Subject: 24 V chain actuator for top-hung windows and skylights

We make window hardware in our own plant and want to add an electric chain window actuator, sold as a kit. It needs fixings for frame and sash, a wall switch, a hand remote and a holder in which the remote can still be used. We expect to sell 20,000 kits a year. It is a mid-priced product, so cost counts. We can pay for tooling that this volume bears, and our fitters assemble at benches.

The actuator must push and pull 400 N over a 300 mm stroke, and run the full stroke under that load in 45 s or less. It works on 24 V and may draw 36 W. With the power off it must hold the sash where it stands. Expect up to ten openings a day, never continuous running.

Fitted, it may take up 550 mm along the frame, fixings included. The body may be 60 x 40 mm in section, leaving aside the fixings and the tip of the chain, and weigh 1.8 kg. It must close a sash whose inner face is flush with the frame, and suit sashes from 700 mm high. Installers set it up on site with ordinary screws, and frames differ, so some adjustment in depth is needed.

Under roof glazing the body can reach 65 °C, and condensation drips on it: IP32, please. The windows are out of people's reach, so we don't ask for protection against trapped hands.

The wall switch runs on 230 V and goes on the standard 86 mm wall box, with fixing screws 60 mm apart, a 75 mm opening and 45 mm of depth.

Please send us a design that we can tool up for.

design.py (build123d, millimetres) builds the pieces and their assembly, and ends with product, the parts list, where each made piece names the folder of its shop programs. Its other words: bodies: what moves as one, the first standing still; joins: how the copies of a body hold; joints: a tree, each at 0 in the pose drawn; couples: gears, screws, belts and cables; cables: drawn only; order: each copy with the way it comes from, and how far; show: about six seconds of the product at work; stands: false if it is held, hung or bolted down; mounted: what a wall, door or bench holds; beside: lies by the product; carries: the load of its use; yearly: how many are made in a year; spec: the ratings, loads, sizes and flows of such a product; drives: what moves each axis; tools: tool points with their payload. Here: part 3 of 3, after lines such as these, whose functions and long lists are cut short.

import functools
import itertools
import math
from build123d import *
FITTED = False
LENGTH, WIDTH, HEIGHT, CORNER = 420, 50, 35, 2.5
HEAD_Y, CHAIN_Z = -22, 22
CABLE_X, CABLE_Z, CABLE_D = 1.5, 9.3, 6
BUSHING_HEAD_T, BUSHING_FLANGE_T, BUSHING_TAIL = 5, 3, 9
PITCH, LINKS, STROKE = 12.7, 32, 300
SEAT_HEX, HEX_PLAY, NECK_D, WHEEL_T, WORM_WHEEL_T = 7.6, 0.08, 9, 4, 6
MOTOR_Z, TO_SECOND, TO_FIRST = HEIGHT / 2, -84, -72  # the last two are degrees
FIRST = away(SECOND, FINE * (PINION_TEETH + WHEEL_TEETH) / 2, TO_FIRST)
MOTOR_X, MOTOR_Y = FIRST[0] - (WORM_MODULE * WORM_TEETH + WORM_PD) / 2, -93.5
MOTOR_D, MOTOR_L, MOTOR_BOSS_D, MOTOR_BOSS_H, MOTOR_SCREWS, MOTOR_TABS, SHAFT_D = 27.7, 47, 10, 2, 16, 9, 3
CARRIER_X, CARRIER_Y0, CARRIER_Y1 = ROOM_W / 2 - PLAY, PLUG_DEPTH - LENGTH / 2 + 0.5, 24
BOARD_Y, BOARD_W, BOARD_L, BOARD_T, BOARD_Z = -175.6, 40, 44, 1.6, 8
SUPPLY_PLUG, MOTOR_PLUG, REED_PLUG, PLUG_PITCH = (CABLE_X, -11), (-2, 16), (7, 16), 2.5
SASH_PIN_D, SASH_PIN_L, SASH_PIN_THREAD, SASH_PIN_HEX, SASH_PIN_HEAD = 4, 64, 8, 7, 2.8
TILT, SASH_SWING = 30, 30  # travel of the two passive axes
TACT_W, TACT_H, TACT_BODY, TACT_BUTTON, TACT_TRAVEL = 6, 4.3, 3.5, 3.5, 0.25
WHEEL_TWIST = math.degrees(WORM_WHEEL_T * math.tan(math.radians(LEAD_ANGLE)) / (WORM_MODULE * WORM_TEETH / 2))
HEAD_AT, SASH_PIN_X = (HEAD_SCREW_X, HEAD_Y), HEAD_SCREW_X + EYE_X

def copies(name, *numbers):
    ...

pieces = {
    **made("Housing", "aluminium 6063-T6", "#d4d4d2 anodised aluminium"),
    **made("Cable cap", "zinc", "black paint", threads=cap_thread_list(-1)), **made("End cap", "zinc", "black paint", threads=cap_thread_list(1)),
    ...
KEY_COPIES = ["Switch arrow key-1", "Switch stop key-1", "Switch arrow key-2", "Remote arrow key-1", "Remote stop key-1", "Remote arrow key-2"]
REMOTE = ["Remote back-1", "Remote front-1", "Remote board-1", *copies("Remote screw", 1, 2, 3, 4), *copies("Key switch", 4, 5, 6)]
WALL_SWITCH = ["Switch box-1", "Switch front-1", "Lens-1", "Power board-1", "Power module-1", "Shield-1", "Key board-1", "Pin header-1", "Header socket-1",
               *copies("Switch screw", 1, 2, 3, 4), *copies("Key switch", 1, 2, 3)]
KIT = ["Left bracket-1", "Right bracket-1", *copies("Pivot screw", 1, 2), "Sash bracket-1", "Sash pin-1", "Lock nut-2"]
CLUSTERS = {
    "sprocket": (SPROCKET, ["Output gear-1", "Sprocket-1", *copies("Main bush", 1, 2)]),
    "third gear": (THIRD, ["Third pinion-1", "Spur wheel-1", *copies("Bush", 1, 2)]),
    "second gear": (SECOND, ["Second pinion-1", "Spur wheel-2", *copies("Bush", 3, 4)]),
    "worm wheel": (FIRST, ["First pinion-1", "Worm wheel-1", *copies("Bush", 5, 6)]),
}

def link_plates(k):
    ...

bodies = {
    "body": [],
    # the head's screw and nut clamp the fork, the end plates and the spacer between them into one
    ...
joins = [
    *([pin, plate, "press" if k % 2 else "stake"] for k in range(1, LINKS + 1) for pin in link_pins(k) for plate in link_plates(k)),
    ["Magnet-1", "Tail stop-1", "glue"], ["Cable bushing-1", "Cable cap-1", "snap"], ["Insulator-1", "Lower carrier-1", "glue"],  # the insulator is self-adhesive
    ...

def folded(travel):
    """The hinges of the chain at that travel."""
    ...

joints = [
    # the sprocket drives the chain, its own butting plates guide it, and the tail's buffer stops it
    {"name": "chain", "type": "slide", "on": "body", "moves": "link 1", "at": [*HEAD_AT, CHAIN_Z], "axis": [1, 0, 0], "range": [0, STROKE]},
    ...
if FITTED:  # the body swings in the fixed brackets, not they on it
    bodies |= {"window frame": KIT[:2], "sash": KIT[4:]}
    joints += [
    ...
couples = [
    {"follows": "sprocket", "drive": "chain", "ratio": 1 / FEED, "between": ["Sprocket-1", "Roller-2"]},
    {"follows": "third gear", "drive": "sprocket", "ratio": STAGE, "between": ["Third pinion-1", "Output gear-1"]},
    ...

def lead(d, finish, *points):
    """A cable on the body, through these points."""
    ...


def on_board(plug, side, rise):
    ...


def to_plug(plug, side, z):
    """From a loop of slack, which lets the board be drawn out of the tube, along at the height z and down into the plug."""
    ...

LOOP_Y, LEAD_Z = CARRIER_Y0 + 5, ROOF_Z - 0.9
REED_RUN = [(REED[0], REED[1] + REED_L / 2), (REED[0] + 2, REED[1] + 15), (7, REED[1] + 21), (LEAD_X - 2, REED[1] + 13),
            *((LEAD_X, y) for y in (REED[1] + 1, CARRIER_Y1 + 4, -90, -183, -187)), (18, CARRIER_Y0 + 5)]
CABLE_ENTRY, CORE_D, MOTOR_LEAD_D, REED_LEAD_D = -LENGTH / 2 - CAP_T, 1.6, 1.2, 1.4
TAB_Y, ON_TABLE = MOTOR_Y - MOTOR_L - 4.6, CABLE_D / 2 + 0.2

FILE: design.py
CORD = [(CABLE_X, CABLE_ENTRY + BUSHING_TAIL, CABLE_Z), (CABLE_X, CABLE_ENTRY - BUSHING_HEAD_T, CABLE_Z), (-5, -232, 8), (-21, -239, 5.5),
        (-40, -239, ON_TABLE), (-58, -233, ON_TABLE), (-68, -226, ON_TABLE)]

# Rails: 230 V mains at the wall switch, fuse T1A 250 V, feeds its power module: 24 V, 1.25 A. Two relays put the 24 V on the grey cord
#   either way round (brown positive opens, blue positive closes); the stop key drops both, which cuts the drive.
#   3.3 V, 15 mA, from a regulator on the power board, reaches the key board (keys, 433 MHz receiver, lamp) by the four-way header.
#   24 V in the actuator: cord, plug J1, 1.5 A fuse, suppressor, bridge. 5 V, 10 mA, from its own regulator feeds the controller.
#   3 V in the remote, from a CR2032 cell, feeds its keys and transmitter.
# Motor: H-bridge DRV8251A, limited to 1.16 A (1.2 A from the module in all), plug J2, red and black leads. 400 N take 0.7 A.
#   The bridge mirrors the winding's current while it chops too, so the controller also sees a motor that starts against a stop.
#   The overload stop is set for each unit on a load cell, 15% over the most that 400 N take in a pitch of the sprocket.
#   It also ends the closing; after it the chain backs off 1 mm, so that seal, brackets and worm wheel don't stay under that force.
# Open limit: the reed switch over the tail's magnet, plug J3, twin lead in the carrier's groove. The worm locks itself, so there is no brake.
# Mains and cord are wired to the wall switch on site. Of the cord's metre only the first stretch is drawn
cables = [
    lead(CABLE_D, "#b4b4b2 plastic", *CORD),
    *(lead(CORE_D, colour, (CABLE_X + side, CORD[0][1], CABLE_Z), (CABLE_X + side * PLUG_PITCH / 2, CARRIER_Y0 + 3, BOARD_Z + BOARD_T + 2.5), on_board(SUPPLY_PLUG, side, 1.5))
      for side, colour in ((-1, "brown plastic"), (1, "blue plastic"))),
    lead(MOTOR_LEAD_D, "red plastic", (MOTOR_X, TAB_Y, MOTOR_Z + MOTOR_TABS), (-12, -162, 27), (-13, LOOP_Y + 5, 27), (-8, LOOP_Y, 27), *to_plug(MOTOR_PLUG, -1, 27)),
    lead(MOTOR_LEAD_D, "black plastic", (MOTOR_X + 1, TAB_Y, MOTOR_Z - MOTOR_TABS), (MOTOR_X + 7, TAB_Y, MOTOR_Z - 4), (2, TAB_Y, 20), (3, TAB_Y - 5, 24.5),
         (3.5, -168, 24.5), (8, LOOP_Y + 5, 24.5), (4, LOOP_Y, 24.5), *to_plug(MOTOR_PLUG, 1, 24.5)),
    lead(REED_LEAD_D, "black plastic", *((x, y, LEAD_Z) for x, y in REED_RUN), (12, CARRIER_Y0 + 4, LEAD_Z - 2), *to_plug(REED_PLUG, 0, 28)),
]

UP, DOWN = [0, 0, 1], [0, 0, -1]


def put(names, way=UP, travel=40, **more):
    return {"put": [names] if isinstance(names, str) else names, "from": way, "travel": travel, **more}


def group(name, *steps):
    return {"group": name, "steps": list(steps)}


def cluster(name, side):
    """Bushes go into both ends; the wheel comes onto its hexagon from that side."""
    hub, wheel, low, high = CLUSTERS[name][1]
    return group(name, put(hub), put(low, DOWN), put(high), *([put(wheel, side)] if side else []))


def chain_layer(links, upper):
    """The plates of these links on one side: every second one first, as neighbours butt."""
    return [put([link_plates(k)[upper] for k in links[first::2]]) for first in (0, 1)]


INNER_LINKS, OUTER_LINKS = range(1, LINKS, 2), range(2, LINKS + 1, 2)


def key_switches(*numbers):
    return [put([f"Key switch-{n}", f"Key switch button-{n}"]) for n in numbers]


order = [
    group("motor", put(["Motor-1", "Motor shaft-1"]),
          group("flange", put("Motor flange-1"), put(["Bearing outer ring-1", "Bearing inner ring-1"], [0, -1, 0])), put("@flange", [0, 1, 0]),
          put(copies("Motor screw", 1, 2), [0, 1, 0]), put("Worm-1", [0, 1, 0])),  # the screws take thread lock
    cluster("third gear", DOWN), cluster("second gear", None), cluster("worm wheel", DOWN), cluster("sprocket", None),
    # the chain is pressed up straight in a nest and riveted, and then wound in round the sprocket and between the rails
    group("chain", put("Outer plate-1"), *chain_layer(OUTER_LINKS[1:], 0), put(copies("Chain pin", *range(1, LINKS + 1))), *chain_layer(INNER_LINKS, 0),
          put(copies("Chain bush", *range(1, LINKS))), put(copies("Roller", *range(1, LINKS - 1))), group("tail", put("Tail stop-1"), put("Magnet-1")), put("@tail"),
          put("Sprocket-1"), put(["Chain guide-1", "Stripper-1"]), *chain_layer(INNER_LINKS, 1), *chain_layer(OUTER_LINKS, 1)),
    # gears, bushes, rails and chain are greased before the carrier is closed
    group("module", put("Lower carrier-1"), put(["Main axle-1", *copies("Axle", 1, 2, 3), *copies("Dowel", 1, 2, 3, 4)]), put("@second gear"), put("@third gear"), put("@sprocket"),
          put("@motor"), put("@worm wheel", lead=360 * WORM_WHEEL_T / WHEEL_TWIST, at=[*FIRST, MOTOR_Z]),
          put("Insulator-1"), put("Magazine tray-1"), put("Buffer-1"), put("@chain"), put("Spur wheel-2"), put("Magazine lid-1"), put(copies("Lid screw", 1, 2)), put("Reed switch-1"),
          put("Upper carrier-1"), put(copies("Carrier screw", 1, 2, 3, 4)), put(copies("Guide screw", 1, 2, 3))),
    put("@module"),
    put("Housing-1", [0, 1, 0], LENGTH),  # the chain's tip is wound in for this, then run out through the window
    group("cable cap", put("Cable cap-1"), put("Cable bushing-1", [0, 1, 0])),
    put("Control board-1", [0, -1, 0], 60), put("@cable cap", [0, -1, 0]), put("End cap-1", [0, 1, 0]), put(copies("Side screw", 1, 2, 3), [1, 0, 0]), put(copies("Side screw", 4, 5), [-1, 0, 0]),
    put("Bezel-1", [1, 0, 0], 25), put(copies("Bezel screw", 1, 2), [1, 0, 0], 20),
    put("Head spacer-1", [1, 0, 0], 20), put("Chain head-1", [1, 0, 0], 20), put("Head screw-1"), put("Lock nut-1", DOWN, 10),
    group("key board", put("Key board-1"), *key_switches(1, 2, 3), put("Header socket-1", DOWN)),
    group("switch front", put("Switch front-1"), put("Lens-1", DOWN), *(put(name, DOWN) for name in KEY_COPIES[:3])),
    group("power board", put("Power board-1"), put("Power module-1", DOWN), put("Pin header-1")),
    group("wall switch", put("Switch box-1"), put("@power board"), put("Shield-1"), put("@key board"), put(copies("Switch screw", 1, 2, 3, 4)), put("@switch front")), put("@wall switch"),
    group("remote board", put("Remote board-1"), *key_switches(4, 5, 6)),
    group("remote", put("Remote front-1"), *(put(name, DOWN) for name in KEY_COPIES[3:]), put("@remote board", DOWN), put("Remote back-1", DOWN), put(copies("Remote screw", 1, 2, 3, 4), DOWN)),
    put("Cradle-1"), put("@remote", [0, 1, 0], 50),
]
if FITTED:
    order += [put("Left bracket-1", [0, 1, 0]), put("Pivot screw-2", [0, 1, 0]), put("Right bracket-1", [0, -1, 0]), put("Pivot screw-1", [0, -1, 0]),
              put("Sash bracket-1", [1, 0, 0]), put("Sash pin-1", [0, -1, 0], SASH_PIN_L), put("Lock nut-2", [0, 1, 0], 10)]
else:
    order += [put(KIT[:-1]), put("Lock nut-2", [0, 1, 0], 10)]


def press(key_name):
    return [{"move": {key_name: depth}, "seconds": 0.15} for depth in (TACT_TRAVEL, 0)]


def run(travels):
    return [{"move": {"chain": travel, **folded(travel)}, "seconds": 0.025, "steady": True} for travel in travels]


SHOW_STEP = 3  # mm of chain

show = [
    *([{"move": {name: item[-1] for name, item in IN_THE_WAY.items()}, "seconds": 0.5}] if IN_THE_WAY else []),
    *press("remote open"), *run(range(SHOW_STEP, STROKE + 1, SHOW_STEP)),
    *([{"move": {"body pivot": TILT / 2, "sash pin": SASH_SWING}, "seconds": 0.5}, {"move": {"body pivot": 0, "sash pin": 0}, "seconds": 0.5}] if FITTED else []),
    *press("switch close"), *run(range(STROKE - SHOW_STEP, -1, -SHOW_STEP)),
]

RATED, PEAK = 400, 530  # N, push and pull; the six teeth ask up to a third more than the mean at each hand-over
product = {
    "name": "Electric chain window actuator", "yearly": 20000,
    "pieces": pieces, "bodies": bodies, "joins": joins, "joints": joints, "couples": couples, "cables": cables, "order": order, "show": show,
    # 24 mN m x 918 x 0.3 over the pitch radius give 520 N, and the bridge's limit 690 N; 7100 rpm without load give 9.8 mm/s
    "drives": [{"joint": "chain", "by": ["Motor-1", "Motor shaft-1"], "rated": RATED, "peak": PEAK, "speed": 9.8}],
    "tools": [{"on": "Chain head-1", "at": [SASH_PIN_X, HEAD_Y, CHAIN_Z], "payload_kg": 40}],
    "carries": [{"on": ["Chain head-1"], "newtons": RATED, "way": [way, 0, 0]} for way in (1, -1)],  # the sash pulls and pushes
    "stands": False, "mounted": ["Cable cap-1", "End cap-1"],  # the window frame holds them through the brackets and pivot screws
    "beside": [*WALL_SWITCH, *REMOTE, "Cradle-1", *KEY_COPIES, *copies("Key switch button", 1, 2, 3, 4, 5, 6), *([] if FITTED else KIT)],
    "spec": {"grams": 1500, "volts": 24, "watts": 36, "ip": 32},
}
